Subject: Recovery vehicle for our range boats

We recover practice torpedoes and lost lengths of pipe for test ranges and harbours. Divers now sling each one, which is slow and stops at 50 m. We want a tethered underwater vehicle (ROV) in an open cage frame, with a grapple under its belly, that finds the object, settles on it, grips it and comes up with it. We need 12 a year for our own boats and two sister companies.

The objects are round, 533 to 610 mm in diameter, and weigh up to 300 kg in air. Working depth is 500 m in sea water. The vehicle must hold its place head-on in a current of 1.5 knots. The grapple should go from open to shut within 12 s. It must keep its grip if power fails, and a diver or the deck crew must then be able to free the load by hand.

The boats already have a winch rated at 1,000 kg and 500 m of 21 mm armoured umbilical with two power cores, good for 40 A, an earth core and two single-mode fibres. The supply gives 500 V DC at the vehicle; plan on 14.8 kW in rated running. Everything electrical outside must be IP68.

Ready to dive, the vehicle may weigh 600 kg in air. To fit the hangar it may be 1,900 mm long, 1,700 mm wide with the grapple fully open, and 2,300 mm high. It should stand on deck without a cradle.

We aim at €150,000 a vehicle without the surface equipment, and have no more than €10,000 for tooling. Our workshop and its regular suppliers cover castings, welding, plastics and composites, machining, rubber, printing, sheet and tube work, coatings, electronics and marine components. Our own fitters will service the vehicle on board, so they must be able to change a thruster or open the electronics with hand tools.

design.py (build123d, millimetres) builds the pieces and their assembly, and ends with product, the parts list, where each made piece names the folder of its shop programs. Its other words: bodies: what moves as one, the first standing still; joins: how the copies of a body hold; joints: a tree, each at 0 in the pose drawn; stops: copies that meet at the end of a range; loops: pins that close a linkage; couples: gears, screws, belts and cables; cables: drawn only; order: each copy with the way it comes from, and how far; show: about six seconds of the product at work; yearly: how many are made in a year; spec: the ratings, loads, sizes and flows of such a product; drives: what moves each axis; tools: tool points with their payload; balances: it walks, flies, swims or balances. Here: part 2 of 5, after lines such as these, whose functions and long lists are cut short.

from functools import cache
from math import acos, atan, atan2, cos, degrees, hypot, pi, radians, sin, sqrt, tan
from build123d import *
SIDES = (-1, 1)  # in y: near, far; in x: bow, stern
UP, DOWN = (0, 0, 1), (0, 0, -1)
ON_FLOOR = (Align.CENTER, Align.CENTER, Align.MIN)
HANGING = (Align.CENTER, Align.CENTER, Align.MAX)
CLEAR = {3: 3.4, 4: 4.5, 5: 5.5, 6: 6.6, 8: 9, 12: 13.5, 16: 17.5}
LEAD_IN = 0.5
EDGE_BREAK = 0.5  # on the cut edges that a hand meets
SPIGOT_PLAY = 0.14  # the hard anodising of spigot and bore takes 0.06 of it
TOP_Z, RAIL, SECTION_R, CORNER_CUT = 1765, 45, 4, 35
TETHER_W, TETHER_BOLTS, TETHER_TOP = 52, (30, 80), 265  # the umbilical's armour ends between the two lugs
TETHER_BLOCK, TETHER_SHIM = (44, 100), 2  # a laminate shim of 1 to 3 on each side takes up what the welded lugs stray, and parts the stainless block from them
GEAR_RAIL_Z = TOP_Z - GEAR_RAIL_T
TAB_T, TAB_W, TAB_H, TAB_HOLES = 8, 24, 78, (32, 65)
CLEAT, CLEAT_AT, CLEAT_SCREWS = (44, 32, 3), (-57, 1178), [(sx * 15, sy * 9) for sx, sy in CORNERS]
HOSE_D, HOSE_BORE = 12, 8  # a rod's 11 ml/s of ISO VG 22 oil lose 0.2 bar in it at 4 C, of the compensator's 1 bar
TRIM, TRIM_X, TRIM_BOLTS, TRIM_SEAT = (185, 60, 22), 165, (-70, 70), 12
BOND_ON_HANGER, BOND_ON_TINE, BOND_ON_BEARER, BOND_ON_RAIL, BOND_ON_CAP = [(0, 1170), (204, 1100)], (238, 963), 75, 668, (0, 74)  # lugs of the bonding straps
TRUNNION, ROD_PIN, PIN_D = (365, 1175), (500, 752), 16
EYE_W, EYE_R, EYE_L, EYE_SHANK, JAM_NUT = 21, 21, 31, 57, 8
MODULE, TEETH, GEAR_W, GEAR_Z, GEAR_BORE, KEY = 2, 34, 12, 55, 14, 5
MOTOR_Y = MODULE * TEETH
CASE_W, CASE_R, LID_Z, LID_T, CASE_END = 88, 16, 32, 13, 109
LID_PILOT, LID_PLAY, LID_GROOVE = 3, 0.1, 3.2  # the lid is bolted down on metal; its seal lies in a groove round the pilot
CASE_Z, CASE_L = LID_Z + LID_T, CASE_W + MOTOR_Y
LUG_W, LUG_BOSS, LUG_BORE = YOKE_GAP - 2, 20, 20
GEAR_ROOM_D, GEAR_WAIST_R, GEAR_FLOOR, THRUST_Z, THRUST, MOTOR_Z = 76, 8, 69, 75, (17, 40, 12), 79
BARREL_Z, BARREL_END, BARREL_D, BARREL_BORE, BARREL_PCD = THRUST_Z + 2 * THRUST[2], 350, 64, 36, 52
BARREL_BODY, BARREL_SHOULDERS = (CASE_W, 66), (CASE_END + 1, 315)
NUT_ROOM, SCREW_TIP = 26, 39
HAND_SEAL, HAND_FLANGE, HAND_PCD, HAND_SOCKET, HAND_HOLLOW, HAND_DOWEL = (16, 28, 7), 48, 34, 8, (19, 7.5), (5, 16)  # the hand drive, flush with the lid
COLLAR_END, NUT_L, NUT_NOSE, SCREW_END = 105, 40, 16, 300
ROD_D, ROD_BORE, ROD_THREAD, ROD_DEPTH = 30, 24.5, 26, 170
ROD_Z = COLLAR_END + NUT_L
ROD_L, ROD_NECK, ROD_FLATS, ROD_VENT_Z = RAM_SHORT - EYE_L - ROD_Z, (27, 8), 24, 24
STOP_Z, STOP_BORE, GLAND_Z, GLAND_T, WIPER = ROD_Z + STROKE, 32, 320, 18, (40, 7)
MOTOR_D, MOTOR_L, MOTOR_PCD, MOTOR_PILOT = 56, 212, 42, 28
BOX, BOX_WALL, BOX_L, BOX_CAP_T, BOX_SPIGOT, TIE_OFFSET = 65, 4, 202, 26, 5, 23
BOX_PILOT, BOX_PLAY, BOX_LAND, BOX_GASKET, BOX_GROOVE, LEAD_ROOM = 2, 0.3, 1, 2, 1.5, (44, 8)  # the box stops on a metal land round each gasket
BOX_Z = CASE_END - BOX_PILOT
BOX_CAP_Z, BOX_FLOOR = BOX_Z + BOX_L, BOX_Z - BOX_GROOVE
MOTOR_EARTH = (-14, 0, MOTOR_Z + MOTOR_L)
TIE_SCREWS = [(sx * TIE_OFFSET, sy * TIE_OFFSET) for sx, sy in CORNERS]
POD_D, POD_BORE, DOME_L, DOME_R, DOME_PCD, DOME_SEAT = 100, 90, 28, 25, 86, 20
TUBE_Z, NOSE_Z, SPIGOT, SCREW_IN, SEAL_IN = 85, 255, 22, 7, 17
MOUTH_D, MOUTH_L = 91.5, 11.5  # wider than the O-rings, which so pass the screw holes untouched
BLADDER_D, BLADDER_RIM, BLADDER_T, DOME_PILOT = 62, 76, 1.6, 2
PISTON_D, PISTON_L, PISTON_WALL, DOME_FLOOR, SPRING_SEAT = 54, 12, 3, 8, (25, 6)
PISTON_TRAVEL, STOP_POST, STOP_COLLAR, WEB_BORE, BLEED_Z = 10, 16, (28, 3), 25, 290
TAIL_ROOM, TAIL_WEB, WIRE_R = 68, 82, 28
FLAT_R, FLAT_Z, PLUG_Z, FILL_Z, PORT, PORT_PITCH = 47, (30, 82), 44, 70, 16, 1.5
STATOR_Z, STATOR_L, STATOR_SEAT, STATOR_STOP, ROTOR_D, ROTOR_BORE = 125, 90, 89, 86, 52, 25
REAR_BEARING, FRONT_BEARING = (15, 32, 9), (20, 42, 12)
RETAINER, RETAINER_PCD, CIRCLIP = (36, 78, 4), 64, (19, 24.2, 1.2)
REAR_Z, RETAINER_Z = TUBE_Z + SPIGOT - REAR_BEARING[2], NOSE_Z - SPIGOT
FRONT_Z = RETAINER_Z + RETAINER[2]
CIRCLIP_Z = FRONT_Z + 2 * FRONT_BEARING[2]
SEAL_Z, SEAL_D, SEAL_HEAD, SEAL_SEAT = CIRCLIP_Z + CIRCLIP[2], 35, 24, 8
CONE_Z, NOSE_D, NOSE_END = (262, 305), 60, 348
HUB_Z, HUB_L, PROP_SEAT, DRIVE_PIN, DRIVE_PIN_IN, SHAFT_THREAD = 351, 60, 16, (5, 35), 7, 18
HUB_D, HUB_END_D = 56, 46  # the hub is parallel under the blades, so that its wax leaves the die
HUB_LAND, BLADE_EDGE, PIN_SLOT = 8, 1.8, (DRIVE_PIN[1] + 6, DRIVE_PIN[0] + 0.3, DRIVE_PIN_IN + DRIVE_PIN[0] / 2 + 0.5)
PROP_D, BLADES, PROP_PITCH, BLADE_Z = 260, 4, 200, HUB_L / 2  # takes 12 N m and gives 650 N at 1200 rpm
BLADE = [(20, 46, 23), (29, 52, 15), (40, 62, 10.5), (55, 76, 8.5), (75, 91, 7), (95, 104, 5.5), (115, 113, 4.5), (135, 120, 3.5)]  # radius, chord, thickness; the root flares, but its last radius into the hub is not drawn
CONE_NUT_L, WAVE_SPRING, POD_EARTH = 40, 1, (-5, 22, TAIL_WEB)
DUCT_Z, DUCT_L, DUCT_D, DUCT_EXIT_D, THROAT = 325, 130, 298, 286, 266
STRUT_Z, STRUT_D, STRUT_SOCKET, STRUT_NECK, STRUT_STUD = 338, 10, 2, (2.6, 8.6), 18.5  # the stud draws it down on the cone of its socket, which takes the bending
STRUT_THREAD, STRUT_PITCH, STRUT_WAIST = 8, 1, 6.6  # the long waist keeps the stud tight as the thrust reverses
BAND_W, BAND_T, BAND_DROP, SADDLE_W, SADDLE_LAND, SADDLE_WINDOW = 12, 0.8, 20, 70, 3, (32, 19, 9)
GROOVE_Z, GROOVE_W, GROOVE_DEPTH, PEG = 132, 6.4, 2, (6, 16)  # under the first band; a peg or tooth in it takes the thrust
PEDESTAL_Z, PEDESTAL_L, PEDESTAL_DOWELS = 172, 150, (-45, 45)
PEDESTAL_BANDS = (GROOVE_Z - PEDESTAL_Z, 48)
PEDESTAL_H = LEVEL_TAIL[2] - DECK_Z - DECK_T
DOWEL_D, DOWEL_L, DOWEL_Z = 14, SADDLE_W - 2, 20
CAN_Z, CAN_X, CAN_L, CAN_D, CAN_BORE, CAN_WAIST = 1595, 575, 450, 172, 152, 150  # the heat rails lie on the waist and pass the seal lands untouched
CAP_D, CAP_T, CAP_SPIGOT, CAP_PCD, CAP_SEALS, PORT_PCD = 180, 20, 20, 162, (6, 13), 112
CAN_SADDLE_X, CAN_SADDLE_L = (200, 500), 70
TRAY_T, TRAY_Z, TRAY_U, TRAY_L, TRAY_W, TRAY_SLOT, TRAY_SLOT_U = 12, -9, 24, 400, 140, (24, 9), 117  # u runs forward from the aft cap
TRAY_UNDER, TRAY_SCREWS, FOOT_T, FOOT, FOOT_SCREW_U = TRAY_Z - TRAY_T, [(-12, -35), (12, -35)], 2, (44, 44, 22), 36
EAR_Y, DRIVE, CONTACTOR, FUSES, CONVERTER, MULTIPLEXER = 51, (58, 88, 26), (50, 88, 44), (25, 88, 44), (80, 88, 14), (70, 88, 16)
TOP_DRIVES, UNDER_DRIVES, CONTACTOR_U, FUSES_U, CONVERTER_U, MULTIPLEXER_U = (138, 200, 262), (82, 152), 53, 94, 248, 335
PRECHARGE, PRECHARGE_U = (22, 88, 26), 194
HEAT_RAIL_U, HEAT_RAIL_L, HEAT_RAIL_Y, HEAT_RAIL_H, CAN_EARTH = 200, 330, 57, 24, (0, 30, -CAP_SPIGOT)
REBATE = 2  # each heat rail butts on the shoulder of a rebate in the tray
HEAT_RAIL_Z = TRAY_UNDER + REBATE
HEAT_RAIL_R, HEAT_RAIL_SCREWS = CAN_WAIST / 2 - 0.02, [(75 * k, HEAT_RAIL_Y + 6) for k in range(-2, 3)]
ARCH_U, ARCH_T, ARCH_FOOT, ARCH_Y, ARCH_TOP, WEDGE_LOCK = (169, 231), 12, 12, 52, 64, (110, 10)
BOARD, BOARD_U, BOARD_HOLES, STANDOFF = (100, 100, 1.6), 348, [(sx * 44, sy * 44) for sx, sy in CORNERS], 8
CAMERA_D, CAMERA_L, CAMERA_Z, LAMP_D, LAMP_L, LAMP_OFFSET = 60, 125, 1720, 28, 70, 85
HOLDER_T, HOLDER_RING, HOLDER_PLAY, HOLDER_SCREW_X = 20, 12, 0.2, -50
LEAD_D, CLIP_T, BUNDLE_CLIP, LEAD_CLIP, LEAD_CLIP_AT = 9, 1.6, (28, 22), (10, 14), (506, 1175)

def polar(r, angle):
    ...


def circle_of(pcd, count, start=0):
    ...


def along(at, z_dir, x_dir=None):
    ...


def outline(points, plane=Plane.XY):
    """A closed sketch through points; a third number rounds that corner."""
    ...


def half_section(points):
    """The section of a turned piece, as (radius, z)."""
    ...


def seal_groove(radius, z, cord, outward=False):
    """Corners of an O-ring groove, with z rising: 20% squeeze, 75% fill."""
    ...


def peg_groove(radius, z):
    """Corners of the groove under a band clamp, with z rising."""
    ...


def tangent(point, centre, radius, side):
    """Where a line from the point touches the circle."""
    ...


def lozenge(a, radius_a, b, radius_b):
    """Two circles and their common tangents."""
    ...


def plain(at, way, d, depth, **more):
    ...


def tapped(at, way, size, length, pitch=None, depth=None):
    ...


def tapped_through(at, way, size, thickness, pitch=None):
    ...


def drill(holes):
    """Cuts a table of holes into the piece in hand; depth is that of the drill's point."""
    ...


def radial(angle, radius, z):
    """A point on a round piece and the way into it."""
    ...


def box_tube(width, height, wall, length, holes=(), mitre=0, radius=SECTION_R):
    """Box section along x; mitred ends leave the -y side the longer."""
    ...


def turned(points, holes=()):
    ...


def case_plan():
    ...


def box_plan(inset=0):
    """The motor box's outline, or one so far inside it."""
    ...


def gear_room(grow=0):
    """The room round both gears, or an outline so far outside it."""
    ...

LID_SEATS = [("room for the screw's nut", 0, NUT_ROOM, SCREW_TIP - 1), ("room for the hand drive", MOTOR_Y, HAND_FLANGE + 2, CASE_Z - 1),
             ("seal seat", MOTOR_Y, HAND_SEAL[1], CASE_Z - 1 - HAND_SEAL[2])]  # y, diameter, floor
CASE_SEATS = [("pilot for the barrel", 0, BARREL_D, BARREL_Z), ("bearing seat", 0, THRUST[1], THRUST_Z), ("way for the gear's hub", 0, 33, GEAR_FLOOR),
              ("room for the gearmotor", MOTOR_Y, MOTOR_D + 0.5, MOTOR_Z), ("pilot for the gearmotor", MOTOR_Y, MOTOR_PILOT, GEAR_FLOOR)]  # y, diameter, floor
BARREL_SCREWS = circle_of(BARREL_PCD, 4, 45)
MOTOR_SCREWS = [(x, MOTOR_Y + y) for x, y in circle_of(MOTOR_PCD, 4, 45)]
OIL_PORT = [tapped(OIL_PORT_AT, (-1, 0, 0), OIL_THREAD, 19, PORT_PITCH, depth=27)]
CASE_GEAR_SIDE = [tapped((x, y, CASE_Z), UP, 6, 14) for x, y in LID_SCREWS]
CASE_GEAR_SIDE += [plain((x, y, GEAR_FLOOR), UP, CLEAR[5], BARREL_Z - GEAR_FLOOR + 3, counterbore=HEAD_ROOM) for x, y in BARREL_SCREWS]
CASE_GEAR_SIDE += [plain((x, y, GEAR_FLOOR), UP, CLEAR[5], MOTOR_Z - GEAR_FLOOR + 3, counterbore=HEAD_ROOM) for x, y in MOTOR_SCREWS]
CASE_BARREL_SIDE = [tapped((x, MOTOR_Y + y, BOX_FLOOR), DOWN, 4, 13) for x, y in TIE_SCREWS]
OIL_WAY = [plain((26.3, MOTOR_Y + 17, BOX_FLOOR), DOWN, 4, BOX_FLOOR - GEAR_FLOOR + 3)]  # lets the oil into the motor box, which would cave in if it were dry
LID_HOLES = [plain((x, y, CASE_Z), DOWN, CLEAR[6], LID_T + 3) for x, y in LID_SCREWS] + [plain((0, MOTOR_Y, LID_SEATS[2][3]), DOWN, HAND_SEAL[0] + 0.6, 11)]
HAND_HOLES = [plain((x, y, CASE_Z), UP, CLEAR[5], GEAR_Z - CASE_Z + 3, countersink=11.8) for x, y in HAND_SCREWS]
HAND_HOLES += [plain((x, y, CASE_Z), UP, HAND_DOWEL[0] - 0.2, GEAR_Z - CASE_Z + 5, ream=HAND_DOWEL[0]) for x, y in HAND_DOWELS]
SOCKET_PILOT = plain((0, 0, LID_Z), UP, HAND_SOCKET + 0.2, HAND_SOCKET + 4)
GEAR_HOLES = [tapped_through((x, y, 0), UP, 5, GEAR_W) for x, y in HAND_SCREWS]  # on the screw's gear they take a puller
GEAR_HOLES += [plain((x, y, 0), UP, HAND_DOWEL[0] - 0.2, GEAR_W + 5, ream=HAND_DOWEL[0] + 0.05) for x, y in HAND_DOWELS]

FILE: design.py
LUG_HOLE = [plain((LUG_W / 2, 0, 0), (-1, 0, 0), LUG_BORE - 0.3, LUG_W + 10, ream=LUG_BORE)]
BARREL_TAPS = [tapped((x, y, z), way, 5, 15) for z, way in ((BARREL_Z, UP), (BARREL_END, DOWN)) for x, y in BARREL_SCREWS]
GLAND_HOLES = [plain((x, y, BARREL_END + GLAND_T), DOWN, CLEAR[5], GLAND_T + 3) for x, y in BARREL_SCREWS]
BOX_CAP_HOLES = [plain((x, y, BOX_CAP_T), DOWN, CLEAR[4], BOX_CAP_T + BOX_SPIGOT + 3, counterbore=(11, 10)) for x, y in TIE_SCREWS]
BOX_CAP_HOLES += [tapped((0, 0, BOX_CAP_T), DOWN, PORT, 22, PORT_PITCH, depth=BOX_CAP_T + BOX_SPIGOT + 6)]


def make_gear_case():
    with BuildPart() as case:
        extrude(Pos(0, 0, CASE_Z) * case_plan(), amount=CASE_END - CASE_Z)
        chamfer(case.faces().sort_by(Axis.Z)[-1].edges(), EDGE_BREAK)
        extrude(Pos(0, 0, CASE_Z) * gear_room(), amount=GEAR_FLOOR - CASE_Z, mode=Mode.SUBTRACT)
        for _, y, d, floor in CASE_SEATS:
            with Locations((0, y, floor)):
                Cylinder(d / 2, CASE_END - floor, align=ON_FLOOR, mode=Mode.SUBTRACT)
        for inset, floor in ((-BOX_PLAY, BOX_Z), (BOX_LAND, BOX_FLOOR)):
            extrude(Pos(0, MOTOR_Y, floor) * box_plan(inset), amount=CASE_END - floor, mode=Mode.SUBTRACT)
        for d, z in ((BARREL_D, CASE_END), (THRUST[1], BARREL_Z)):
            chamfer([e for e in case.edges().filter_by(GeomType.CIRCLE) if abs(e.radius - d / 2) < 0.01 and abs(e.arc_center.Z - z) < 0.01], LEAD_IN)
        drill(CASE_GEAR_SIDE + CASE_BARREL_SIDE + OIL_WAY + OIL_PORT)
    return case.part


def make_case_lid():
    """It carries the trunnion lug. The four M6 round the lug, at 7 kN each, keep it shut against twice the rod's peak pull."""
    with BuildPart() as lid:
        extrude(Pos(0, 0, LID_Z) * case_plan(), amount=LID_T)
        extrude(Pos(0, 0, CASE_Z - BOX_GROOVE) * gear_room(LID_GROOVE), amount=BOX_GROOVE, mode=Mode.SUBTRACT)
        extrude(Pos(0, 0, CASE_Z - BOX_GROOVE) * gear_room(-LID_PLAY), amount=BOX_GROOVE + LID_PILOT)
        chamfer(lid.faces().sort_by(Axis.Z)[-1].edges(), LEAD_IN)
        with BuildSketch(Plane.YZ):
            Circle(LUG_BOSS)
            Rectangle(2 * LUG_BOSS, LID_Z, align=(Align.CENTER, Align.MIN))
        extrude(amount=LUG_W / 2, both=True)
        for _, y, d, floor in LID_SEATS:
            with Locations((0, y, floor)):
                Cylinder(d / 2, LID_T, align=ON_FLOOR, mode=Mode.SUBTRACT)
        chamfer(lid.edges().filter_by(GeomType.CIRCLE).filter_by(lambda e: abs(e.radius - HAND_SEAL[1] / 2) < 0.01).sort_by(Axis.Z)[-1], LEAD_IN)
        drill(LID_HOLES + LUG_HOLE)
    return lid.part


def make_lid_gasket():
    """A square cord, squeezed by a quarter; it fills four fifths of its groove."""
    with BuildPart() as gasket:
        extrude(gear_room(LID_GROOVE - 0.1), amount=BOX_GASKET)
        extrude(gear_room(LID_GROOVE - 0.1 - BOX_GASKET), amount=BOX_GASKET, mode=Mode.SUBTRACT)
    return gasket.part


def hand_drive_blank():
    neck, r, hollow, floor = HAND_SEAL[0] / 2, HAND_FLANGE / 2, HAND_HOLLOW[0] / 2, GEAR_Z - HAND_HOLLOW[1]
    return turned([(0, LID_Z), (neck - 1, LID_Z), (neck, LID_Z + 2), (neck, CASE_Z), (r - LEAD_IN, CASE_Z), (r, CASE_Z + LEAD_IN), (r, GEAR_Z - LEAD_IN), (r - LEAD_IN, GEAR_Z),
                   (hollow, GEAR_Z), (hollow, floor), (0, floor)], [SOCKET_PILOT])


def make_hand_drive():
    """Dowelled and screwed to the motor's gear, and sealed in the lid. With 16 N m on an 8 mm key (ISO 2936) it slips the brake and lets a clamped load go, 4 mm a turn."""
    with BuildPart() as stub:
        add(hand_drive_blank())
        with BuildSketch(Plane.XY.offset(LID_Z)):
            RegularPolygon(HAND_SOCKET / 2 + 0.05, 6, major_radius=False)
        extrude(amount=HAND_SOCKET, mode=Mode.SUBTRACT)
        drill(HAND_HOLES)
    return stub.part


def make_box_gasket():
    """A square cord, squeezed by a quarter."""
    with BuildPart() as gasket:
        extrude(box_plan(BOX_LAND + 0.1), amount=BOX_GASKET)
        extrude(box_plan(BOX_LAND + 0.1 + BOX_GASKET), amount=BOX_GASKET, mode=Mode.SUBTRACT)
    return gasket.part


def make_motor_box():
    return box_tube(BOX, BOX, BOX_WALL, BOX_L, radius=BOX_WALL)


def make_box_cap():
    """The motor's lead coils up in its hollow, so that it is plugged in with the cap off."""
    with BuildPart() as cap:
        extrude(box_plan(), amount=BOX_CAP_T)
        chamfer(cap.faces().sort_by(Axis.Z)[-1].edges(), EDGE_BREAK)
        extrude(box_plan(BOX_LAND), amount=BOX_GROOVE, mode=Mode.SUBTRACT)
        extrude(Pos(0, 0, -BOX_SPIGOT) * box_plan(BOX_WALL + BOX_PLAY), amount=BOX_SPIGOT + BOX_GROOVE)
        with Locations((0, 0, LEAD_ROOM[1])):
            Cylinder(LEAD_ROOM[0] / 2, BOX_CAP_T, align=HANGING, mode=Mode.SUBTRACT)
        drill(BOX_CAP_HOLES)
    return cap.part


def make_barrel():
    """A flat body, turned at both ends; the lead nut stops on the land in its bore."""
    r, bore, mouth, (low, high) = BARREL_D / 2, BARREL_BORE / 2, BARREL_BORE / 2 + 1.6, BARREL_SHOULDERS
    pilot = r - SPIGOT_PLAY / 2
    with BuildPart() as barrel:
        revolve(half_section([(bore + LEAD_IN, BARREL_Z), (pilot - LEAD_IN, BARREL_Z), (pilot, BARREL_Z + 1), *seal_groove(pilot, BARREL_Z + 5, 2), (pilot, low), (BARREL_D, low),
                              (BARREL_D, high), (r, high), (r, BARREL_END - LEAD_IN), (r - LEAD_IN, BARREL_END), (mouth, BARREL_END), (mouth, BARREL_END - 2.8),
                              (bore, BARREL_END - 2.8), (bore, GLAND_Z - 1), (STOP_BORE / 2, GLAND_Z - 1), (STOP_BORE / 2, STOP_Z), (bore, STOP_Z), (bore, BARREL_Z + LEAD_IN)]), Axis.Z)
        with BuildSketch():
            RectangleRounded(*BARREL_BODY, 3)
        extrude(amount=BARREL_END, mode=Mode.INTERSECT)
        drill(BARREL_TAPS)
    return barrel.part


def make_rod_gland():
    r, bore, spigot, end = BARREL_D / 2, ROD_D / 2 + 0.05, (BARREL_BORE - SPIGOT_PLAY) / 2, BARREL_END + GLAND_T
    return turned([(bore + LEAD_IN, GLAND_Z), (spigot - LEAD_IN, GLAND_Z), (spigot, GLAND_Z + 1), (spigot, BARREL_END), (r, BARREL_END), (r, end - LEAD_IN), (r - LEAD_IN, end),
                   (WIPER[0] / 2, end), (WIPER[0] / 2, end - WIPER[1]), (bore, end - WIPER[1]), *seal_groove(bore, BARREL_END + 5, 2.5, True)[::-1], (bore, GLAND_Z + 1)], GLAND_HOLES)


ROD_TAPS = [tapped((0, 0, 0), UP, ROD_THREAD, NUT_NOSE + 4, ROD_THREAD - ROD_BORE, depth=ROD_DEPTH), tapped((0, 0, ROD_L), DOWN, 16, 30)]
ROD_VENT = [plain((ROD_D / 2, 0, ROD_VENT_Z), (-1, 0, 0), 5, ROD_D + 3)]  # for the oil that the screw drives out


def rod_blank():
    r, neck, shoulder = ROD_D / 2, ROD_NECK[0] / 2, ROD_L - ROD_NECK[1]
    return turned([(0, 0), (r - LEAD_IN, 0), (r, LEAD_IN), (r, shoulder - 3), (neck, shoulder), (neck, ROD_L - LEAD_IN), (neck - LEAD_IN, ROD_L), (0, ROD_L)], ROD_TAPS)


def make_rod():
    """A spanner holds it by the flats on its neck while lead nut and jam nut are tightened."""
    with BuildPart() as rod:
        add(rod_blank())
        with Locations(*[(0, s * (ROD_FLATS / 2 + 5), ROD_L) for s in SIDES]):
            Box(ROD_D, 10, ROD_NECK[1], align=HANGING, mode=Mode.SUBTRACT)
        drill(ROD_VENT)
    return rod.part


BACKLASH, GEAR_HUB, KEYWAY_TO = 0.15, 23, GEAR_BORE / 2 + 2.3


def gear_teeth():
    """Involute spur teeth, pressure angle 20 degrees; a tooth's middle lies on +x."""
    pitch_r = MODULE * TEETH / 2
    base, root, tip = pitch_r * cos(radians(20)), pitch_r - 1.25 * MODULE, pitch_r + MODULE
    involute = lambda r: sqrt(max((r / base) ** 2 - 1, 0)) - acos(min(base / r, 1))
    half = lambda r: degrees((pi * MODULE / 2 - BACKLASH) / (2 * pitch_r) + involute(pitch_r) - involute(r))
    flank = [base + (tip - base) * k / 4 for k in range(5)]
    with BuildSketch() as wheel:
        with BuildLine():
            for a in (360 * k / TEETH for k in range(TEETH)):
                Line(polar(root, a - half(base)), polar(base, a - half(base)))
                Spline(*[polar(r, a - half(r)) for r in flank])
                RadiusArc(polar(tip, a - half(tip)), polar(tip, a + half(tip)), -tip)
                Spline(*[polar(r, a + half(r)) for r in flank[::-1]])
                Line(polar(base, a + half(base)), polar(root, a + half(base)))
                RadiusArc(polar(root, a + half(base)), polar(root, a + 360 / TEETH - half(base)), -root)
        make_face()
    return wheel.sketch


def gear_blank(grinding=0):
    bore, rim, end = GEAR_BORE / 2 - grinding, MODULE * (TEETH + 2) / 2, THRUST_Z - GEAR_Z
    return turned([(bore + LEAD_IN, 0), (rim, 0), (rim, GEAR_W), (GEAR_HUB / 2, GEAR_W), (GEAR_HUB / 2, end - LEAD_IN), (GEAR_HUB / 2 - LEAD_IN, end),
                   (bore + LEAD_IN, end), (bore, end - LEAD_IN), (bore, LEAD_IN)])


def make_spur_gear():
    with BuildPart() as gear:
        add(gear_blank())
        extrude(gear_teeth(), amount=THRUST_Z - GEAR_Z, mode=Mode.INTERSECT)
        Box(KEYWAY_TO, KEY, THRUST_Z - GEAR_Z, align=(Align.MIN, Align.CENTER, Align.MIN), mode=Mode.SUBTRACT)
        drill(GEAR_HOLES)
    return gear.part


# ---------------------------------------------------------------- thruster

POD_R, SPIGOT_R, STEP_R, STEP_L = POD_D / 2, (POD_BORE - SPIGOT_PLAY) / 2, MOUTH_D / 2 - 0.1, MOUTH_L + 0.5
TUBE_SCREW_Z, TUBE_SCREW_ANGLES, STRUT_ANGLES = (TUBE_Z + SCREW_IN, NOSE_Z - SCREW_IN), (0, 120, 240), (0, 90, 180, 270)
DOME_SCREWS = circle_of(DOME_PCD, 4, 45)
DOME_HOLES = [plain((x, y, 0), UP, CLEAR[4], DOME_L + 3, counterbore=(8, DOME_SEAT)) for x, y in DOME_SCREWS]
TUBE_HOLES = [plain(*radial(a, POD_R, z), CLEAR[5], 9, countersink=11.8) for z in TUBE_SCREW_Z for a in TUBE_SCREW_ANGLES]
TAIL_HOLES = [tapped(*radial(a, STEP_R, TUBE_SCREW_Z[0]), 5, 10) for a in TUBE_SCREW_ANGLES]
TAIL_HOLES += [tapped((x, y, DOME_L), UP, 4, 10) for x, y in DOME_SCREWS] + [plain((-WIRE_R, 0, TUBE_Z + SPIGOT), DOWN, 10, 30), tapped(POD_EARTH, UP, 4, 9)]
TAIL_PORTS = [tapped((FLAT_R, 0, PLUG_Z), (-1, 0, 0), PORT, 17.5, PORT_PITCH, depth=25), tapped((FLAT_R, 0, FILL_Z), (-1, 0, 0), 8, 16, 1, depth=21)]
NOSE_HOLES = [tapped(*radial(a, STEP_R, TUBE_SCREW_Z[1]), 5, 10) for a in TUBE_SCREW_ANGLES]
RETAINER_HOLES = [plain((x, y, RETAINER_Z), UP, CLEAR[4], RETAINER[2] + 3, countersink=9.4) for x, y in circle_of(RETAINER_PCD, 3, 60)]
NOSE_HOLES += [tapped((*h["at"][:2], FRONT_Z), UP, 4, 10) for h in RETAINER_HOLES]
NOSE_HOLES += [plain(*radial(a, NOSE_D / 2, STRUT_Z), STRUT_D + 0.1, STRUT_SOCKET + 0.3 * STRUT_D) for a in STRUT_ANGLES]
NOSE_HOLES += [tapped_through(*radial(a, NOSE_D / 2, STRUT_Z), STRUT_THREAD, STRUT_STUD + 0.5, STRUT_PITCH) for a in STRUT_ANGLES]  # they end on the wet side of the seal
CONE_SLOPE = (POD_D - NOSE_D) / 2 / (CONE_Z[1] - CONE_Z[0])
BLEED_HOLE = tapped((POD_R - CONE_SLOPE * (BLEED_Z - CONE_Z[0]), 0, BLEED_Z), Vector(-1, 0, -CONE_SLOPE).normalized(), 5, 12, depth=24) | {"countersink": 11.8}
NOSE_HOLES += [BLEED_HOLE]  # from the top of the seal's room, when the pod stands nose up to be filled
DRIVE_PIN_HOLE = [plain((PROP_SEAT / 2, 0, HUB_Z + DRIVE_PIN_IN), (-1, 0, 0), DRIVE_PIN[0] - 0.2, PROP_SEAT + 5, ream=DRIVE_PIN[0])]
CONE_NUT_TAP = tapped((0, 0, 0), UP, 12, SHAFT_THREAD + 3)
CONE_NUT_HOLES = [tapped((18.5, 0, 9), (-1, 0, 0), 5, 15.5, depth=19.5), plain((9.5, 0, 33), (-1, 0, 0), 4, 25)]  # locking screw, tommy bar
CONE_NUT_SPOT = 8  # each starts on a spot face, square to its drill
STRUT_L = (DUCT_D - NOSE_D) / 2 - 1
DUCT_HOLES = [plain(*radial(a, DUCT_D / 2, STRUT_Z - DUCT_Z), STRUT_D + 0.1, 18) for a in STRUT_ANGLES]
STRUT_TOMMY = [plain((STRUT_D / 2, 0, 85), (-1, 0, 0), 3, STRUT_D + 2)]


def make_thruster_dome():
    """The sea comes in by the hole in its middle, through which a dip rod also reads the piston, and so the oil."""
    room, pilot, end, (seat, floor) = BLADDER_D / 2 + 1, BLADDER_RIM / 2 - SPIGOT_PLAY / 2, DOME_L + DOME_PILOT, SPRING_SEAT
    return turned([(3, 0), (POD_R, 0, DOME_R), (POD_R, DOME_L), (pilot, DOME_L), (pilot, end), (room + 1, end), (room, end - 1), (room, DOME_FLOOR),
                   (seat / 2, DOME_FLOOR), (seat / 2, floor), (3, floor)], DOME_HOLES)


def make_bladder_piston():
    """Its spring keeps the oil 0.2 to 0.35 bar over the sea; z = 0 bears on the bladder."""
    r, room = PISTON_D / 2, PISTON_D / 2 - PISTON_WALL
    return turned([(0, -PISTON_WALL), (room, -PISTON_WALL), (room, LEAD_IN - PISTON_L), (room + LEAD_IN, -PISTON_L), (r - LEAD_IN, -PISTON_L), (r, LEAD_IN - PISTON_L), (r, 0, 2), (0, 0)])


STOP_BORE_HOLE = plain((0, 0, TAIL_WEB + 10), DOWN, 8, 60)


def make_piston_stop():
    """Pressed into the tail's web, it takes the spring's load while the pod is empty. Oil is pumped in by the fill valve until it runs clear
    from the bleed screw; that is shut, and 26 ml more lift the piston off this post to mid-stroke."""
    tip, post, collar, seat = DOME_L + DOME_PILOT + 1 + PISTON_TRAVEL, STOP_POST / 2, STOP_COLLAR[0] / 2, WEB_BORE / 2 + 0.045
    shoulder, end = TAIL_WEB - STOP_COLLAR[1], STOP_BORE_HOLE["at"][2]
    return turned([(0, tip), (post, tip, 1.5), (post, shoulder), (collar, shoulder), (collar, TAIL_WEB), (seat, TAIL_WEB), (seat, end - 1), (seat - LEAD_IN, end), (0, end)], [STOP_BORE_HOLE])


def make_bearing_retainer():
    """Clamps the front bearings in the nose and takes the thrust toward the tail."""
    bore, r = RETAINER[0] / 2, RETAINER[1] / 2
    return turned([(bore, RETAINER_Z), (r - LEAD_IN, RETAINER_Z), (r, RETAINER_Z + LEAD_IN), (r, FRONT_Z - LEAD_IN), (r - LEAD_IN, FRONT_Z), (bore, FRONT_Z)], RETAINER_HOLES)


def tail_blank():
    room, rim, seat, end = TAIL_ROOM / 2, BLADDER_RIM / 2, REAR_BEARING[1] / 2 + 0.005, TUBE_Z + SPIGOT  # the rear bearing's outer ring slides in its seat
    rim_floor = DOME_L + DOME_PILOT + BLADDER_T
    return turned([(rim + LEAD_IN, DOME_L), (POD_R - LEAD_IN, DOME_L), (POD_R, DOME_L + LEAD_IN), (POD_R, TUBE_Z), (STEP_R, TUBE_Z), (STEP_R, TUBE_Z + STEP_L - 1),
                   (SPIGOT_R, TUBE_Z + STEP_L), *seal_groove(SPIGOT_R, TUBE_Z + SEAL_IN, 2.5),
                   (SPIGOT_R, end - 1.5), (SPIGOT_R - 0.8, end), (seat + LEAD_IN, end), (seat, end - LEAD_IN), (seat, REAR_Z - WAVE_SPRING), (WEB_BORE / 2, REAR_Z - WAVE_SPRING), (WEB_BORE / 2, TAIL_WEB),
                   (room, TAIL_WEB), (room, rim_floor), (rim, rim_floor), (rim, DOME_L + LEAD_IN)])


def make_thruster_tail():
    with BuildPart() as tail:
        add(tail_blank())
        with Locations((FLAT_R, 0, FLAT_Z[0])):
            Box(10, POD_D, FLAT_Z[1] - FLAT_Z[0], align=(Align.MIN, Align.CENTER, Align.MIN), mode=Mode.SUBTRACT)
        drill(TAIL_HOLES + TAIL_PORTS)
    return tail.part


def make_thruster_tube():
    """The stator goes in from the tail, clear of the seal land, and is bonded against the shoulder."""
    mouth, bore, seat, stop, shoulder = MOUTH_D / 2, POD_BORE / 2, STATOR_SEAT / 2, STATOR_STOP / 2, STATOR_Z + STATOR_L
    end = lambda z, way: [(mouth + LEAD_IN, z), (mouth, z + way), (mouth, z + way * MOUTH_L), (bore, z + way * (MOUTH_L + 2)), (bore, z + way * (SPIGOT + 1))]
    return turned([(POD_R - LEAD_IN, TUBE_Z), (POD_R, TUBE_Z + LEAD_IN), *peg_groove(POD_R, GROOVE_Z), (POD_R, NOSE_Z - LEAD_IN), (POD_R - LEAD_IN, NOSE_Z), *end(NOSE_Z, -1),
                   (stop, RETAINER_Z - 3), (stop, shoulder), (seat, shoulder), (seat, TUBE_Z + SPIGOT + 3), *end(TUBE_Z, 1)[::-1]], TUBE_HOLES)


def make_thruster_nose():
    seat, seal, way, seal_end, recess = FRONT_BEARING[1] / 2 + 0.005, SEAL_D / 2, FRONT_BEARING[0] / 2 + 1, SEAL_Z + SEAL_HEAD + SEAL_SEAT, RETAINER[1] / 2 + 0.1
    return turned([(recess, RETAINER_Z), (SPIGOT_R - 0.8, RETAINER_Z), (SPIGOT_R, RETAINER_Z + 1.5), *seal_groove(SPIGOT_R, NOSE_Z - SEAL_IN, 2.5), (SPIGOT_R, NOSE_Z - STEP_L),
                   (STEP_R, NOSE_Z - STEP_L + 1), (STEP_R, NOSE_Z), (POD_R, NOSE_Z), (POD_R, CONE_Z[0]), (NOSE_D / 2, CONE_Z[1]), (NOSE_D / 2, NOSE_END - 1), (NOSE_D / 2 - 1, NOSE_END),
                   (way, NOSE_END), (way, seal_end), (seal, seal_end), (seal, CIRCLIP_Z + LEAD_IN), (seal + LEAD_IN, CIRCLIP_Z), (seat, CIRCLIP_Z), (seat, FRONT_Z + LEAD_IN),
                   (seat + LEAD_IN, FRONT_Z), (recess, FRONT_Z)], NOSE_HOLES)


SHAFT_NECK = HUB_Z + HUB_L - 4
SHAFT_END = HUB_Z + HUB_L + SHAFT_THREAD


GROOVE_END = SEAL_Z + 0.1
SHAFT_SEATS = [(REAR_BEARING[0] + 0.006, REAR_Z, REAR_Z + REAR_BEARING[2]), (FRONT_BEARING[0] + 0.006, FRONT_Z, CIRCLIP_Z), (FRONT_BEARING[0] - 0.03, GROOVE_END, HUB_Z),
               (ROTOR_BORE - 0.05, STATOR_Z, STATOR_Z + STATOR_L)]


def make_thruster_shaft(grinding=0):
    """The front bearings slide over the seal's seat and are held on their k5 seat by shoulder and circlip; the rotor is bonded against the collar."""
    (rear, front, seal, rotor), prop = (round(d, 1) / 2 + grinding if grinding else d / 2 for d, *_ in SHAFT_SEATS), PROP_SEAT / 2 - 0.02
    shoulder, collar, root, lead, groove = REAR_Z + REAR_BEARING[2], STATOR_Z + STATOR_L, 4.8, LEAD_IN + grinding, CIRCLIP[0] / 2
    return turned([(0, REAR_Z), (rear - lead, REAR_Z), (rear, REAR_Z + 1), (rear, shoulder), (9.5, shoulder), (9.5, STATOR_Z - 2), (rotor - lead, STATOR_Z - 2), (rotor, STATOR_Z),
                   (rotor, collar), (15, collar), (15, collar + 10), (12.5, collar + 10), (12.5, FRONT_Z), (front, FRONT_Z), (front, CIRCLIP_Z), (groove, CIRCLIP_Z), (groove, GROOVE_END),
                   (seal, GROOVE_END), (seal, HUB_Z - 1.5), (seal - lead, HUB_Z), (prop, HUB_Z), (prop, SHAFT_NECK - LEAD_IN), (prop - LEAD_IN, SHAFT_NECK), (root, SHAFT_NECK),
                   (root, SHAFT_NECK + 3.5), (6, SHAFT_NECK + 3.5), (6, SHAFT_END - 1.3), (4.7, SHAFT_END), (0, SHAFT_END)], DRIVE_PIN_HOLE)


def make_cone_nut():
    r = HUB_END_D / 2
    with BuildPart() as cone:
        add(turned([(0, 0), (r - LEAD_IN, 0), (r, LEAD_IN), (r, 3), (9, CONE_NUT_L, 6), (0, CONE_NUT_L)], [CONE_NUT_TAP]))
        with Locations(*[along(h["at"], h["along"]) for h in CONE_NUT_HOLES]):
            Cylinder(CONE_NUT_SPOT / 2, r, align=HANGING, mode=Mode.SUBTRACT)
        drill(CONE_NUT_HOLES)
    return cone.part


def make_duct_strut():
    r, stud, waist, (seat, neck) = STRUT_D / 2, STRUT_THREAD / 2, STRUT_WAIST / 2, STRUT_NECK
    return turned([(0, -STRUT_STUD), (stud - 0.8, -STRUT_STUD), (stud, 0.8 - STRUT_STUD), (stud, -neck), (waist, -neck), (waist, -seat), (stud, -seat), (r, -STRUT_SOCKET),
                   (r, STRUT_L - LEAD_IN), (r - LEAD_IN, STRUT_L), (0, STRUT_L)], STRUT_TOMMY)


HUB_BORE = [plain((0, 0, HUB_L), DOWN, PROP_SEAT - 0.3, HUB_L + 9, ream=PROP_SEAT)]


def blade_section(r):
    """The plane of a blade's section at that radius; x runs along the chord."""
    return Plane(Plane.YZ.offset(r) * Pos(0, BLADE_Z) * Rot(0, 0, degrees(atan(PROP_PITCH / (2 * pi * r)))))

@cache
def propeller_casting():
    """Four wide Kaplan blades of constant pitch, right-handed; their roots flare into a hub that has a land to hold it by at each end."""
    edge = BLADE_EDGE / 2
    with BuildPart() as blade:
        for r, chord, thick in BLADE:
            lean = edge * PROP_PITCH / (2 * pi * r)  # the edges' lands lie along the axis
            with BuildSketch(blade_section(r)):
                with BuildLine():
                    back = ThreePointArc((lean - chord / 2, edge), (0, thick / 2), (lean + chord / 2, edge))
                    face = ThreePointArc((chord / 2 - lean, -edge), (0, -thick / 2), (-chord / 2 - lean, -edge))
                    Line(back @ 1, face @ 0)
                    Line(face @ 1, back @ 0)
                make_face()
        loft()
    with BuildPart() as prop:
        hub = [(0, 0), (HUB_D / 2, 0), (HUB_D / 2, HUB_L - 2), (HUB_END_D / 2, HUB_L), (0, HUB_L)]
        revolve(Rot(0, 0, 180 / BLADES) * half_section(hub), Axis.Z)
        with PolarLocations(0, BLADES):
            add(blade.part)
        with BuildSketch():
            SlotOverall(*PIN_SLOT[:2])
        extrude(amount=PIN_SLOT[2], mode=Mode.SUBTRACT)
    return prop.part


def make_right_propeller():
    """The drive pin lies in the slot of the hub; the tips are turned to run 3 mm inside the duct."""
    with BuildPart() as prop:
        add(propeller_casting())
        Cylinder(PROP_D / 2, HUB_L, rotation=(0, 0, 180 / BLADES), align=ON_FLOOR, mode=Mode.INTERSECT)
        drill(HUB_BORE)
    return prop.part


def make_left_propeller():
    with BuildPart() as prop:
        add(make_right_propeller())
        mirror(about=Plane.XZ, mode=Mode.REPLACE)
    return prop.part


def make_duct():
    """A Kort nozzle, its inlet at z = 0; four struts pass through it into the nose."""
    r, throat, exit_r = DUCT_D / 2, THROAT / 2, DUCT_EXIT_D / 2
    return turned([(r - 7, 0, 2.5), (r, 0, 2.5), (r, 30, 200), (exit_r, DUCT_L, 1.5), (exit_r - 4, DUCT_L, 1.5), (throat, 90, 100), (throat, 32, 60)], DUCT_HOLES)


def dowel_holes(dowels):
    return [plain((x, SADDLE_W / 2, DOWEL_Z), (0, -1, 0), DOWEL_D + 0.2, SADDLE_W + 6) for x in dowels]


def saddle_holes(dowels):
    return [plain((x, 0, 0), UP, CLEAR[8], DOWEL_Z + 18) for x in dowels]


def peg_hole(x, floor):
    """Drilled from where the peg's top stands over the cradle's floor."""
    return plain((x, 0, floor + GROOVE_DEPTH - 0.2), DOWN, PEG[0] - 0.3, PEG[1] + 1.8, ream=PEG[0] - 0.07)


PEDESTAL_PEG, SADDLE_PEG = peg_hole(PEDESTAL_BANDS[0], PEDESTAL_H - POD_R), peg_hole(0, GEAR_RAIL_Z - CAN_Z - CAN_D / 2)


def saddle(length, height, radius, bands, dowels, peg):
    """A block with a cradle at the top, windows for band clamps, and cross dowels for its screws."""
    with BuildPart() as block:
        Box(length, SADDLE_W, height - sqrt(radius ** 2 - (SADDLE_W / 2 - SADDLE_LAND) ** 2), align=ON_FLOOR)
        with Locations((0, 0, height)):
            Cylinder(radius, length, rotation=(0, 90, 0), mode=Mode.SUBTRACT)
        with BuildSketch(Plane.XZ):
            with Locations(*[(x, height - radius - BAND_DROP - SADDLE_WINDOW[1] / 2) for x in bands]):
                RectangleRounded(*SADDLE_WINDOW)
        extrude(amount=SADDLE_W, both=True, mode=Mode.SUBTRACT)
        drill(dowel_holes(dowels) + saddle_holes(dowels) + [peg])
    return block.part


def make_pedestal():
    return saddle(PEDESTAL_L, PEDESTAL_H, POD_R, PEDESTAL_BANDS, PEDESTAL_DOWELS, PEDESTAL_PEG)


DOWEL_TAP = [tapped_through((DOWEL_D / 2, 0, 0), (-1, 0, 0), 8, DOWEL_D)]


def make_cross_dowel():
    r, half = DOWEL_D / 2, DOWEL_L / 2
    return turned([(0, -half), (r - 1, -half), (r, 1 - half), (r, half - 1), (r - 1, half), (0, half)], DOWEL_TAP)


# ---------------------------------------------------------------- electronics can and sensor holders

CAP_SCREWS = circle_of(CAP_PCD, 6)
RING_PORTS, FIBRE_PORT = circle_of(PORT_PCD, 10), polar(28, 162)
AFT_PORTS, FORE_PORTS = [*RING_PORTS, (0, 0), FIBRE_PORT], [*RING_PORTS, (0, 0)]
TEST_PORT = [tapped((0, 28, CAP_T), DOWN, 8, 11, 1, depth=CAP_T + CAP_SPIGOT + 4)]  # for the vacuum test, and to let a cap be drawn
CAN_TAPS = [tapped((x, y, z), way, 5, 12) for z, way in ((0, UP), (CAN_L, DOWN)) for x, y in CAP_SCREWS]
TRAY_TAPS = [tapped((y, z, -CAP_SPIGOT), UP, 5, 10) for y, z in TRAY_SCREWS] + [tapped(CAN_EARTH, UP, 4, 9), tapped((*BOND_ON_CAP, CAP_T), DOWN, 6, 11)]
HEAT_RAIL_TAPS = [tapped((x, y, HEAT_RAIL_Z), DOWN, 4, 11.5) for x, y in HEAT_RAIL_SCREWS]
TOP_MODULES, UNDER_MODULES = (CONTACTOR_U, FUSES_U, *TOP_DRIVES), (*UNDER_DRIVES, PRECHARGE_U, CONVERTER_U, MULTIPLEXER_U)
ARCH_SCREWS, FOOT_SCREWS = [(-u, s * ARCH_Y) for u in ARCH_U for s in SIDES], [(-FOOT_SCREW_U, y) for y, _ in TRAY_SCREWS]
TRAY_HOLES = [tapped((-u, s * EAR_Y, z), way, 3, 7) for modules, z, way in ((TOP_MODULES, TRAY_Z, DOWN), (UNDER_MODULES, TRAY_UNDER, UP)) for u in modules for s in SIDES]
TRAY_HOLES += [tapped((x - BOARD_U, y, TRAY_Z), DOWN, 3, 7) for x, y in BOARD_HOLES]
TRAY_HOLES += [plain((x, y, TRAY_Z), DOWN, CLEAR[4], TRAY_T + 3) for x, y in [(x - HEAT_RAIL_U, s * y) for x, y in HEAT_RAIL_SCREWS for s in SIDES] + ARCH_SCREWS]
TRAY_HOLES += [tapped_through((x, y, TRAY_UNDER), UP, 5, TRAY_T) for x, y in FOOT_SCREWS]
FOOT_HOLES = [plain((0, y, z), (-1, 0, 0), CLEAR[5], FOOT_T + 3) for y, z in TRAY_SCREWS] + [plain((x, y, TRAY_UNDER), DOWN, CLEAR[5], FOOT_T + 3) for x, y in FOOT_SCREWS]
ARCH_TAPS = [tapped((s * ARCH_Y, TRAY_Z, ARCH_T / 2), (0, 1, 0), 4, 10) for s in SIDES] + [tapped((0, ARCH_TOP, ARCH_T / 2), (0, -1, 0), 3, 7)]
HOLDER_SCREWS = [(HOLDER_SCREW_X, TOP_Z - CAMERA_Z - z) for z in TAB_HOLES]
HOLDER_HOLES = [plain((x, y, HOLDER_T), DOWN, CLEAR[6], HOLDER_T + 3) for x, y in HOLDER_SCREWS]
HOLDER_GRUBS = [tapped_through((0, -CAMERA_D / 2 - HOLDER_RING, HOLDER_T / 2), (0, 1, 0), 6, HOLDER_RING),
                tapped_through((-LAMP_OFFSET - LAMP_D / 2 - HOLDER_RING, 0, HOLDER_T / 2), (1, 0, 0), 6, HOLDER_RING)]


def make_can_tube(honing=0):
    """The waist is honed right through, so that the heat rails lie on one cylinder."""
    r, bore = CAN_D / 2, CAN_BORE / 2
    grooves = [p for x in CAN_SADDLE_X for p in peg_groove(r, x - CAN_X + CAN_L)]
    end = lambda z, way: [(bore + 0.8, z), (bore, z + way * 1.5), (bore, z + way * (CAP_SPIGOT + 1)), (CAN_WAIST / 2 - honing, z + way * (CAP_SPIGOT + 5))]
    return turned([(r - LEAD_IN, 0), (r, LEAD_IN), *grooves, (r, CAN_L - LEAD_IN), (r - LEAD_IN, CAN_L), *end(CAN_L, -1), *end(0, 1)[::-1]], CAN_TAPS)


def cap_holes(ports):
    screws = [plain((x, y, CAP_T), DOWN, CLEAR[5], CAP_T + 3) for x, y in CAP_SCREWS]
    return screws + [tapped((x, y, CAP_T), DOWN, PORT, 17, PORT_PITCH, depth=CAP_T + CAP_SPIGOT + 6) for x, y in ports]


def can_cap(holes):
    r, spigot = CAP_D / 2, (CAN_BORE - SPIGOT_PLAY) / 2
    grooves = [p for z in CAP_SEALS[::-1] for p in seal_groove(spigot, -z, 3)]
    return turned([(0, -CAP_SPIGOT), (spigot - 0.8, -CAP_SPIGOT), (spigot, 1.5 - CAP_SPIGOT), *grooves, (spigot, 0), (r, 0), (r, CAP_T - 1.5), (r - 1.5, CAP_T), (0, CAP_T)], holes)


def make_aft_cap():
    return can_cap(cap_holes(AFT_PORTS) + TRAY_TAPS)


def make_fore_cap():
    return can_cap(cap_holes(FORE_PORTS) + TEST_PORT)


def tray_plan():
    with BuildSketch() as plan:
        with Locations((-(TRAY_U + TRAY_L) / 2, 0)):
            RectangleRounded(TRAY_L - TRAY_U, TRAY_W, 6)
        with Locations(*[(-TRAY_SLOT_U, s * EAR_Y) for s in SIDES]):
            SlotOverall(*TRAY_SLOT, mode=Mode.SUBTRACT)
    return plan.sketch


def make_tray():
    """A plate thick enough to spread the drives' 430 W to the rails; x = 0 is the aft cap, z = 0 the can's axis."""
    with BuildPart() as tray:
        extrude(Pos(0, 0, TRAY_UNDER) * tray_plan(), amount=TRAY_T)
        with BuildSketch(Plane.XY.offset(TRAY_UNDER)), Locations(*[(-TRAY_L / 2, s * TRAY_W / 2) for s in SIDES]):
            Rectangle(TRAY_L, TRAY_W - 2 * HEAT_RAIL_Y)
        extrude(amount=REBATE, mode=Mode.SUBTRACT)
        drill(TRAY_HOLES)
    return tray.part


def make_tray_foot():
    """Ties the tray to the aft cap, and gives when the rails are wedged down."""
    length, width, height = FOOT
    under, low = TRAY_UNDER - FOOT_T, TRAY_UNDER - height
    with BuildPart() as foot:
        bend = [(-length, under), (-FOOT_T, under, FOOT_T), (-FOOT_T, low), (0, low), (0, TRAY_UNDER, 2 * FOOT_T), (-length, TRAY_UNDER)]
        extrude(outline(bend, Plane.XZ), amount=width / 2, both=True)
        drill(FOOT_HOLES)
    return foot.part


def make_tray_arch():
    """Two of these stand over the drives and their leads, and carry the wedge lock; y = 0 is the can's axis."""
    inner, outer = ARCH_Y - ARCH_FOOT / 2, ARCH_Y + ARCH_FOOT / 2
    half = [(24, ARCH_TOP - ARCH_FOOT, 15), (inner, 34, 15), (inner, TRAY_Z), (outer, TRAY_Z), (outer, 40, 20), (28, ARCH_TOP, 20)]
    with BuildPart() as arch:
        extrude(outline(half + [(-p[0], *p[1:]) for p in half[::-1]]), amount=ARCH_T, dir=UP)
        drill(ARCH_TAPS)
    return arch.part


def make_heat_rail():
    """Two of these carry the tray and, wedged down on the can's wall, lead the heat into the sea: the drives' bases stay within 35 K of it.
    Heat paste of 3 W/m K lies under each module, in the rebates and between rails and wall; it isn't drawn"""
    with BuildPart() as rail:
        with BuildSketch(Plane.YZ):
            Circle(HEAT_RAIL_R)
            with Locations((HEAT_RAIL_Y, HEAT_RAIL_Z)):
                Rectangle(HEAT_RAIL_R, HEAT_RAIL_H, align=(Align.MIN, Align.MAX), mode=Mode.INTERSECT)
        extrude(amount=HEAT_RAIL_L / 2, both=True)
        drill(HEAT_RAIL_TAPS)
    return rail.part


def make_control_board():
    with BuildPart() as board:
        with BuildSketch():
            Rectangle(*BOARD[:2])
            with Locations(*BOARD_HOLES):
                Circle(1.6, mode=Mode.SUBTRACT)
        extrude(amount=BOARD[2])
    return board.part


def make_can_saddle():
    return saddle(CAN_SADDLE_L, GEAR_RAIL_Z - CAN_Z, CAN_D / 2, [0], [0], SADDLE_PEG)


def make_camera_holder():
    with BuildPart() as holder:
        with BuildSketch():
            add(lozenge((0, 0), CAMERA_D / 2 + HOLDER_RING, (-LAMP_OFFSET, 0), LAMP_D / 2 + HOLDER_RING))
            for x, d in ((0, CAMERA_D), (-LAMP_OFFSET, LAMP_D)):
                with Locations((x, 0)):
                    Circle((d + HOLDER_PLAY) / 2, mode=Mode.SUBTRACT)
        extrude(amount=HOLDER_T)
        drill(HOLDER_HOLES + HOLDER_GRUBS)
    return holder.part


# ---------------------------------------------------------------- bought parts

FLATS = {3: 5.5, 4: 7, 5: 8, 8: 13, 10: 16, 12: 18, 16: 24}


def cap_screw(d, length):
    head = {3: 5.5, 4: 7, 5: 8.5, 6: 10, 8: 13, 16: 24}[d] / 2
    with BuildPart() as screw:
        revolve(half_section([(0, -length), (d / 2 - 0.4, -length), (d / 2, 0.4 - length), (d / 2, 0), (head, 0), (head, 0.9 * d), (head - 0.1 * d, d), (0, d)]), Axis.Z)
        with BuildSketch(Plane.XY.offset(d)):
            RegularPolygon(0.46 * d, 6)
        extrude(amount=-0.55 * d, mode=Mode.SUBTRACT)
    return screw.part


def countersunk_screw(d, length):
    with BuildPart() as screw:
        revolve(half_section([(0, -length), (d / 2, -length), (d / 2, -0.62 * d), (1.12 * d, 0), (0, 0)]), Axis.Z)
        with BuildSketch():
            RegularPolygon(0.35 * d, 6)
        extrude(amount=-0.44 * d, mode=Mode.SUBTRACT)
    return screw.part


def hexagon_bolt(d, length):
    with BuildPart() as bolt:
        Cylinder(d / 2, length, align=HANGING)
        with BuildSketch():
            RegularPolygon(FLATS[d] / 2, 6, major_radius=False)
        extrude(amount=0.625 * d)
    return bolt.part


def nut(d, height, collar=0):
    with BuildPart() as piece:
        with BuildSketch():
            RegularPolygon(FLATS[d] / 2, 6, major_radius=False)
        extrude(amount=height)
        Cylinder(0.47 * FLATS[d], height + collar, align=ON_FLOOR)
        Cylinder(d / 2, height + collar, align=ON_FLOOR, mode=Mode.SUBTRACT)
    return piece.part


def dome_nut():
    with BuildPart() as piece:
        add(nut(4, 3.2, 1.6))
        revolve(half_section([(0, 4.8), (3.3, 4.8), (3.3, 8, 3), (0, 8)]), Axis.Z)
    return piece.part


def p_clip(bore, reach):
    """The screw's hole is at the origin; the lead runs along y."""
    radius = bore / 2 + CLIP_T
    with BuildPart() as clip:
        with BuildSketch(Plane.XZ):
            add(outline([(-6, 0), (reach, 0), (reach, CLIP_T), (-6, CLIP_T)]))
            with Locations((reach, radius)):
                Circle(radius)
                Circle(bore / 2, mode=Mode.SUBTRACT)
        extrude(amount=6, both=True)
        drill([plain((0, 0, CLIP_T), DOWN, CLEAR[4], 4)])
    return clip.part


LUG_L, LUG_SHEET, BOND_LUG = 12, 0.8, 1.5


def earth_lug(size=1):
    """A ring terminal, for M4 at size 1."""
    with BuildPart() as lug:
        extrude(lozenge((0, 0), 4 * size, ((LUG_L - 3) * size, 0), 1.6 * size), amount=LUG_SHEET, dir=UP)
        with Locations((LUG_L * size, 0, 1.5 * size)):
            Cylinder(1.4 * size, 6 * size, rotation=(0, -90, 0), align=ON_FLOOR)
        Cylinder(2.15 * size, LUG_SHEET, align=ON_FLOOR, mode=Mode.SUBTRACT)
    return lug.part


def hose_cleat():
    """The hose runs along y, under the raised middle."""
    with BuildPart() as cleat:
        with BuildSketch():
            RectangleRounded(*CLEAT[:2], 4)
        extrude(amount=CLEAT[2])
        for grow, mode in ((CLEAT[2], Mode.ADD), (0, Mode.SUBTRACT)):
            half, top = HOSE_D / 2 + 0.2 + grow, HOSE_D + 0.4 + grow
            extrude(outline([(-half, 0), (half, 0), (half, top, half - 0.5), (-half, top, half - 0.5)], Plane.XZ), amount=CLEAT[1] / 2, both=True, mode=mode)
        drill([plain((x, y, CLEAT[2]), DOWN, CLEAR[5], CLEAT[2] + 3) for x, y in CLEAT_SCREWS])
    return cleat.part


def trim_weight():
    with BuildPart() as block:
        with BuildSketch():
            RectangleRounded(*TRIM[:2], 8)
        extrude(amount=TRIM[2])
        drill([plain((x, 0, TRIM[2]), DOWN, CLEAR[8], TRIM[2] + 4, counterbore=(26, TRIM[2] - TRIM_SEAT)) for x in TRIM_BOLTS])
    return block.part


TETHER_CORE = along((0, -40, 112), (0, -1, -1))


def tether_termination():
    """Bolting block, potted armour socket and bend restrictor; the core leaves by the side gland."""
    block = (sum(TETHER_BOLTS) + TETHER_BLOCK[1]) / 2
    with BuildPart() as unit:
        with BuildSketch(Plane.XY.offset(block)):
            RectangleRounded(TETHER_W, TETHER_BLOCK[0], 3)
        extrude(amount=-TETHER_BLOCK[1])
        revolve(half_section([(0, block), (21, block), (21, block + 60), (13, TETHER_TOP), (0, TETHER_TOP)]), Axis.Z)
        with Locations(TETHER_CORE):
            Cylinder(10, 45, align=HANGING)
        drill([plain((TETHER_W / 2, 0, z), (-1, 0, 0), CLEAR[16], TETHER_W + 8) for z in TETHER_BOLTS])
    return unit.part


WEDGE_SCREWS, WEDGE_SEAT = [sum(ARCH_U) / 2 - u for u in ARCH_U], 3


def wedge_lock():
    height = sqrt(CAN_WAIST ** 2 - WEDGE_LOCK[1] ** 2) / 2 - ARCH_TOP
    with BuildPart() as lock:
        Box(*WEDGE_LOCK, height, align=ON_FLOOR)
        with Locations((-WEDGE_LOCK[0] / 2, 0, height / 2)):
            Cylinder(3.5, 4, rotation=(0, -90, 0), align=ON_FLOOR)
        drill([plain((x, 0, height), DOWN, CLEAR[3], height + 3, counterbore=(6.5, height - WEDGE_SEAT)) for x in WEDGE_SCREWS])
    return lock.part


def standoff():
    with BuildPart() as post:
        add(nut(3, STANDOFF))
        add(stack((3, -6, 2)))
    return post.part


def ring(bore, outer, height):
    return turned([(bore / 2, 0), (outer / 2, 0), (outer / 2, height), (bore / 2, height)])


def inner_ring(bore, outer, width):
    return ring(bore, bore + 0.32 * (outer - bore), width)


def outer_ring(bore, outer, width):
    return ring(bore + 0.32 * (outer - bore) + 0.6, outer, width)


def o_ring(bore, cord):
    """The bore is that of the ring as fitted: in a spigot's groove it is stretched by 1%."""
    with BuildPart() as seal:
        Torus((bore + cord) / 2, cord / 2)
    return seal.part


def stack(*steps, bore=0):
    """A round part from (diameter, from z, to z) steps."""
    side = [p for d, a, b in steps for p in ((d / 2, a), (d / 2, b))]
    return turned([(bore / 2, steps[0][1]), *side, (bore / 2, steps[-1][2])])


PLUG_L, LONG_PLUG_L, ELBOW = 58, 78, (30, 38)


def connector(length, elbow=0):
    """Bulkhead connector M16x1.5 with its keyed plug and locking sleeve; an elbow leaves along +x."""
    with BuildPart() as plug:
        add(stack((PORT, -13, 0), (16, 0.01, 14), (21, 14, length * 0.62), (15, length * 0.62, length)) if not elbow else stack((PORT, -13, 10), (21, 10, length + 9)))
        with BuildSketch():
            RegularPolygon(10, 6, major_radius=False)
        extrude(amount=7)
        if elbow:
            with Locations((0, 0, length)):
                Cone(8.5, 6.5, elbow, rotation=(0, 90, 0), align=ON_FLOOR)
    return plug.part


def band_clamp(radius, half_width):
    """Worm-drive band round a tube on the z axis and the mount that lies toward +x."""
    drop = radius + BAND_DROP
    with BuildPart() as band:
        with BuildSketch():
            for grow, mode in ((BAND_T, Mode.ADD), (0, Mode.SUBTRACT)):
                corners = [(drop + grow, s * (half_width + grow)) for s in SIDES]
                with BuildLine():
                    ends = [tangent(p, (0, 0), radius + grow, s) for p, s in zip(corners, SIDES)]
                    Polyline(ends[0], *corners, ends[1])
                    ThreePointArc(ends[1], (-radius - grow, 0), ends[0])
                make_face(mode=mode)
        extrude(amount=BAND_W / 2, both=True)
        with Locations((-radius - 5.2, 0, 0)):
            Box(10, 20, BAND_W + 2)
            Cylinder(4, 18, rotation=(90, 0, 0), align=ON_FLOOR)
    return band.part


def keyed(shaft):
    with BuildPart() as piece:
        add(shaft)
        with Locations((GEAR_BORE / 2 - 3, 0, GEAR_Z + 3)):
            Box(KEY, KEY, 14, align=(Align.MIN, Align.CENTER, Align.MIN), mode=Mode.SUBTRACT)
    return piece.part


def lead_screw():
    return keyed(stack((12, SCREW_TIP, GEAR_Z + 0.5), (GEAR_BORE, GEAR_Z + 0.5, THRUST_Z + 0.5), (THRUST[0], THRUST_Z + 0.5, BARREL_Z), (24, BARREL_Z, COLLAR_END), (20, COLLAR_END, SCREW_END)))


def lead_nut():
    """Four flutes let the oil past, and take a pin spanner."""
    with BuildPart() as piece:
        add(stack((BARREL_BORE - 0.2, COLLAR_END, ROD_Z), (ROD_THREAD, ROD_Z, ROD_Z + NUT_NOSE), bore=20.2))
        with Locations((0, 0, COLLAR_END)), PolarLocations(BARREL_BORE / 2, 4, 45):
            Cylinder(3, NUT_L, align=ON_FLOOR, mode=Mode.SUBTRACT)
    return piece.part


def bladder():
    """A rolling diaphragm at mid-stroke; z = 0 is the sea side of crown and rim."""
    crown, wall, rim = PISTON_D / 2, BLADDER_D / 2, BLADDER_RIM / 2 - 0.5
    return turned([(0, 0), (crown, 0), (crown, -8, 1.9), (wall, -8, 1.9), (wall, 0), (rim, 0), (rim, 2), (wall - 1, 2), (wall - 1, -7, 0.9), (crown + 1, -7, 0.9), (crown + 1, 1), (0, 1)])


def fill_valve():
    """A check valve, with its sealing cap screwed on."""
    with BuildPart() as valve:
        add(stack((8, -8, 0), (12, 0, 1), (8, 1, 7), (10, 7, 15)))
        with BuildSketch(Plane.XY.offset(1)):
            RegularPolygon(5.5, 6, major_radius=False)
        extrude(amount=5)
    return valve.part


def bladder_spring():
    small, large, top, wire = SPRING_SEAT[0] / 2 - 0.5, PISTON_D / 2 - PISTON_WALL - 0.5, DOME_L + DOME_PILOT - PISTON_WALL, 2.5
    return turned([(small - wire, SPRING_SEAT[1]), (small, SPRING_SEAT[1]), (small, DOME_FLOOR + 0.5), (large, top), (large - wire, top), (small - wire, DOME_FLOOR + 0.5)])


def gearmotor_shaft():
    with BuildPart() as shaft:
        add(keyed(stack((GEAR_BORE, GEAR_Z + 0.5, THRUST_Z), (18, THRUST_Z, MOTOR_Z + 20))))
        with Locations((0, 0, GEAR_Z)):
            Cylinder(2.5, 13, align=ON_FLOOR, mode=Mode.SUBTRACT)
    return shaft.part


def gearmotor_body():
    end = MOTOR_Z + MOTOR_L
    holes = [plain((x, y - MOTOR_Y, MOTOR_Z), UP, 5, 12) for x, y in MOTOR_SCREWS] + [plain(MOTOR_EARTH, DOWN, 4, 11)]
    return turned([(9.05, MOTOR_Z - 3), (MOTOR_PILOT / 2 - 0.02, MOTOR_Z - 3), (MOTOR_PILOT / 2 - 0.02, MOTOR_Z), (MOTOR_D / 2, MOTOR_Z), (MOTOR_D / 2, end - 50),
                   (MOTOR_D / 2 - 3, end - 50), (MOTOR_D / 2 - 3, end), (0, end), (0, MOTOR_Z + 20.1), (9.05, MOTOR_Z + 20.1)], holes)


def rod_end():
    with BuildPart() as eye:
        Cylinder(EYE_R, EYE_W, rotation=(0, 90, 0))
        add(stack((16, -EYE_SHANK, -12)))
        Cylinder(PIN_D / 2, EYE_W, rotation=(0, 90, 0), mode=Mode.SUBTRACT)
    return eye.part


def circlip():
    """Its gap and its two eyes lie at +x."""
    bore, outer, thickness = CIRCLIP
    with BuildPart() as clip:
        with BuildSketch():
            Circle(outer / 2)
            with Locations(*[polar(bore / 2 + 2, s * 16) for s in SIDES]):
                Circle(1.9)
                Circle(1, mode=Mode.SUBTRACT)
            Circle(bore / 2, mode=Mode.SUBTRACT)
            Rectangle(outer, 3, align=(Align.MIN, Align.CENTER), mode=Mode.SUBTRACT)
        extrude(amount=thickness)
    return clip.part


def spring_clip():
    """R-clip: the straight leg lies along x through the pin, the bowed one grips it."""
    grip = PIN_D / 2 + 1.97
    with BuildPart() as clip:
        with BuildLine() as wire:
            Line((-45, 0), (24, 0))
            ThreePointArc((24, 0), (24 + grip / 2, grip / 2), (24, grip))
            Line((24, grip), (-30, grip))
        with BuildSketch(Plane.YZ.offset(-45)):
            Circle(2)
        sweep(path=wire.line)
    return clip.part


def module(length, width, height):
    """A potted electronic unit with two screw ears."""
    with BuildPart() as unit:
        Box(length, width, height, align=ON_FLOOR)
        Box(14, 2 * EAR_Y + 10, 2, align=ON_FLOOR)
        drill([plain((0, s * EAR_Y, 2), DOWN, CLEAR[3], 5) for s in SIDES])
    return unit.part


def camera():
    r = CAMERA_D / 2
    return turned([(0, 27 - CAMERA_L), (7, 27 - CAMERA_L), (7, 57 - CAMERA_L), (r, 57 - CAMERA_L, 6), (r, HOLDER_T), (r + 3, HOLDER_T), (r + 3, HOLDER_T + 12, 2),
                   (r - 8, HOLDER_T + 12), (r - 8, HOLDER_T + 4), (0, HOLDER_T + 4)])
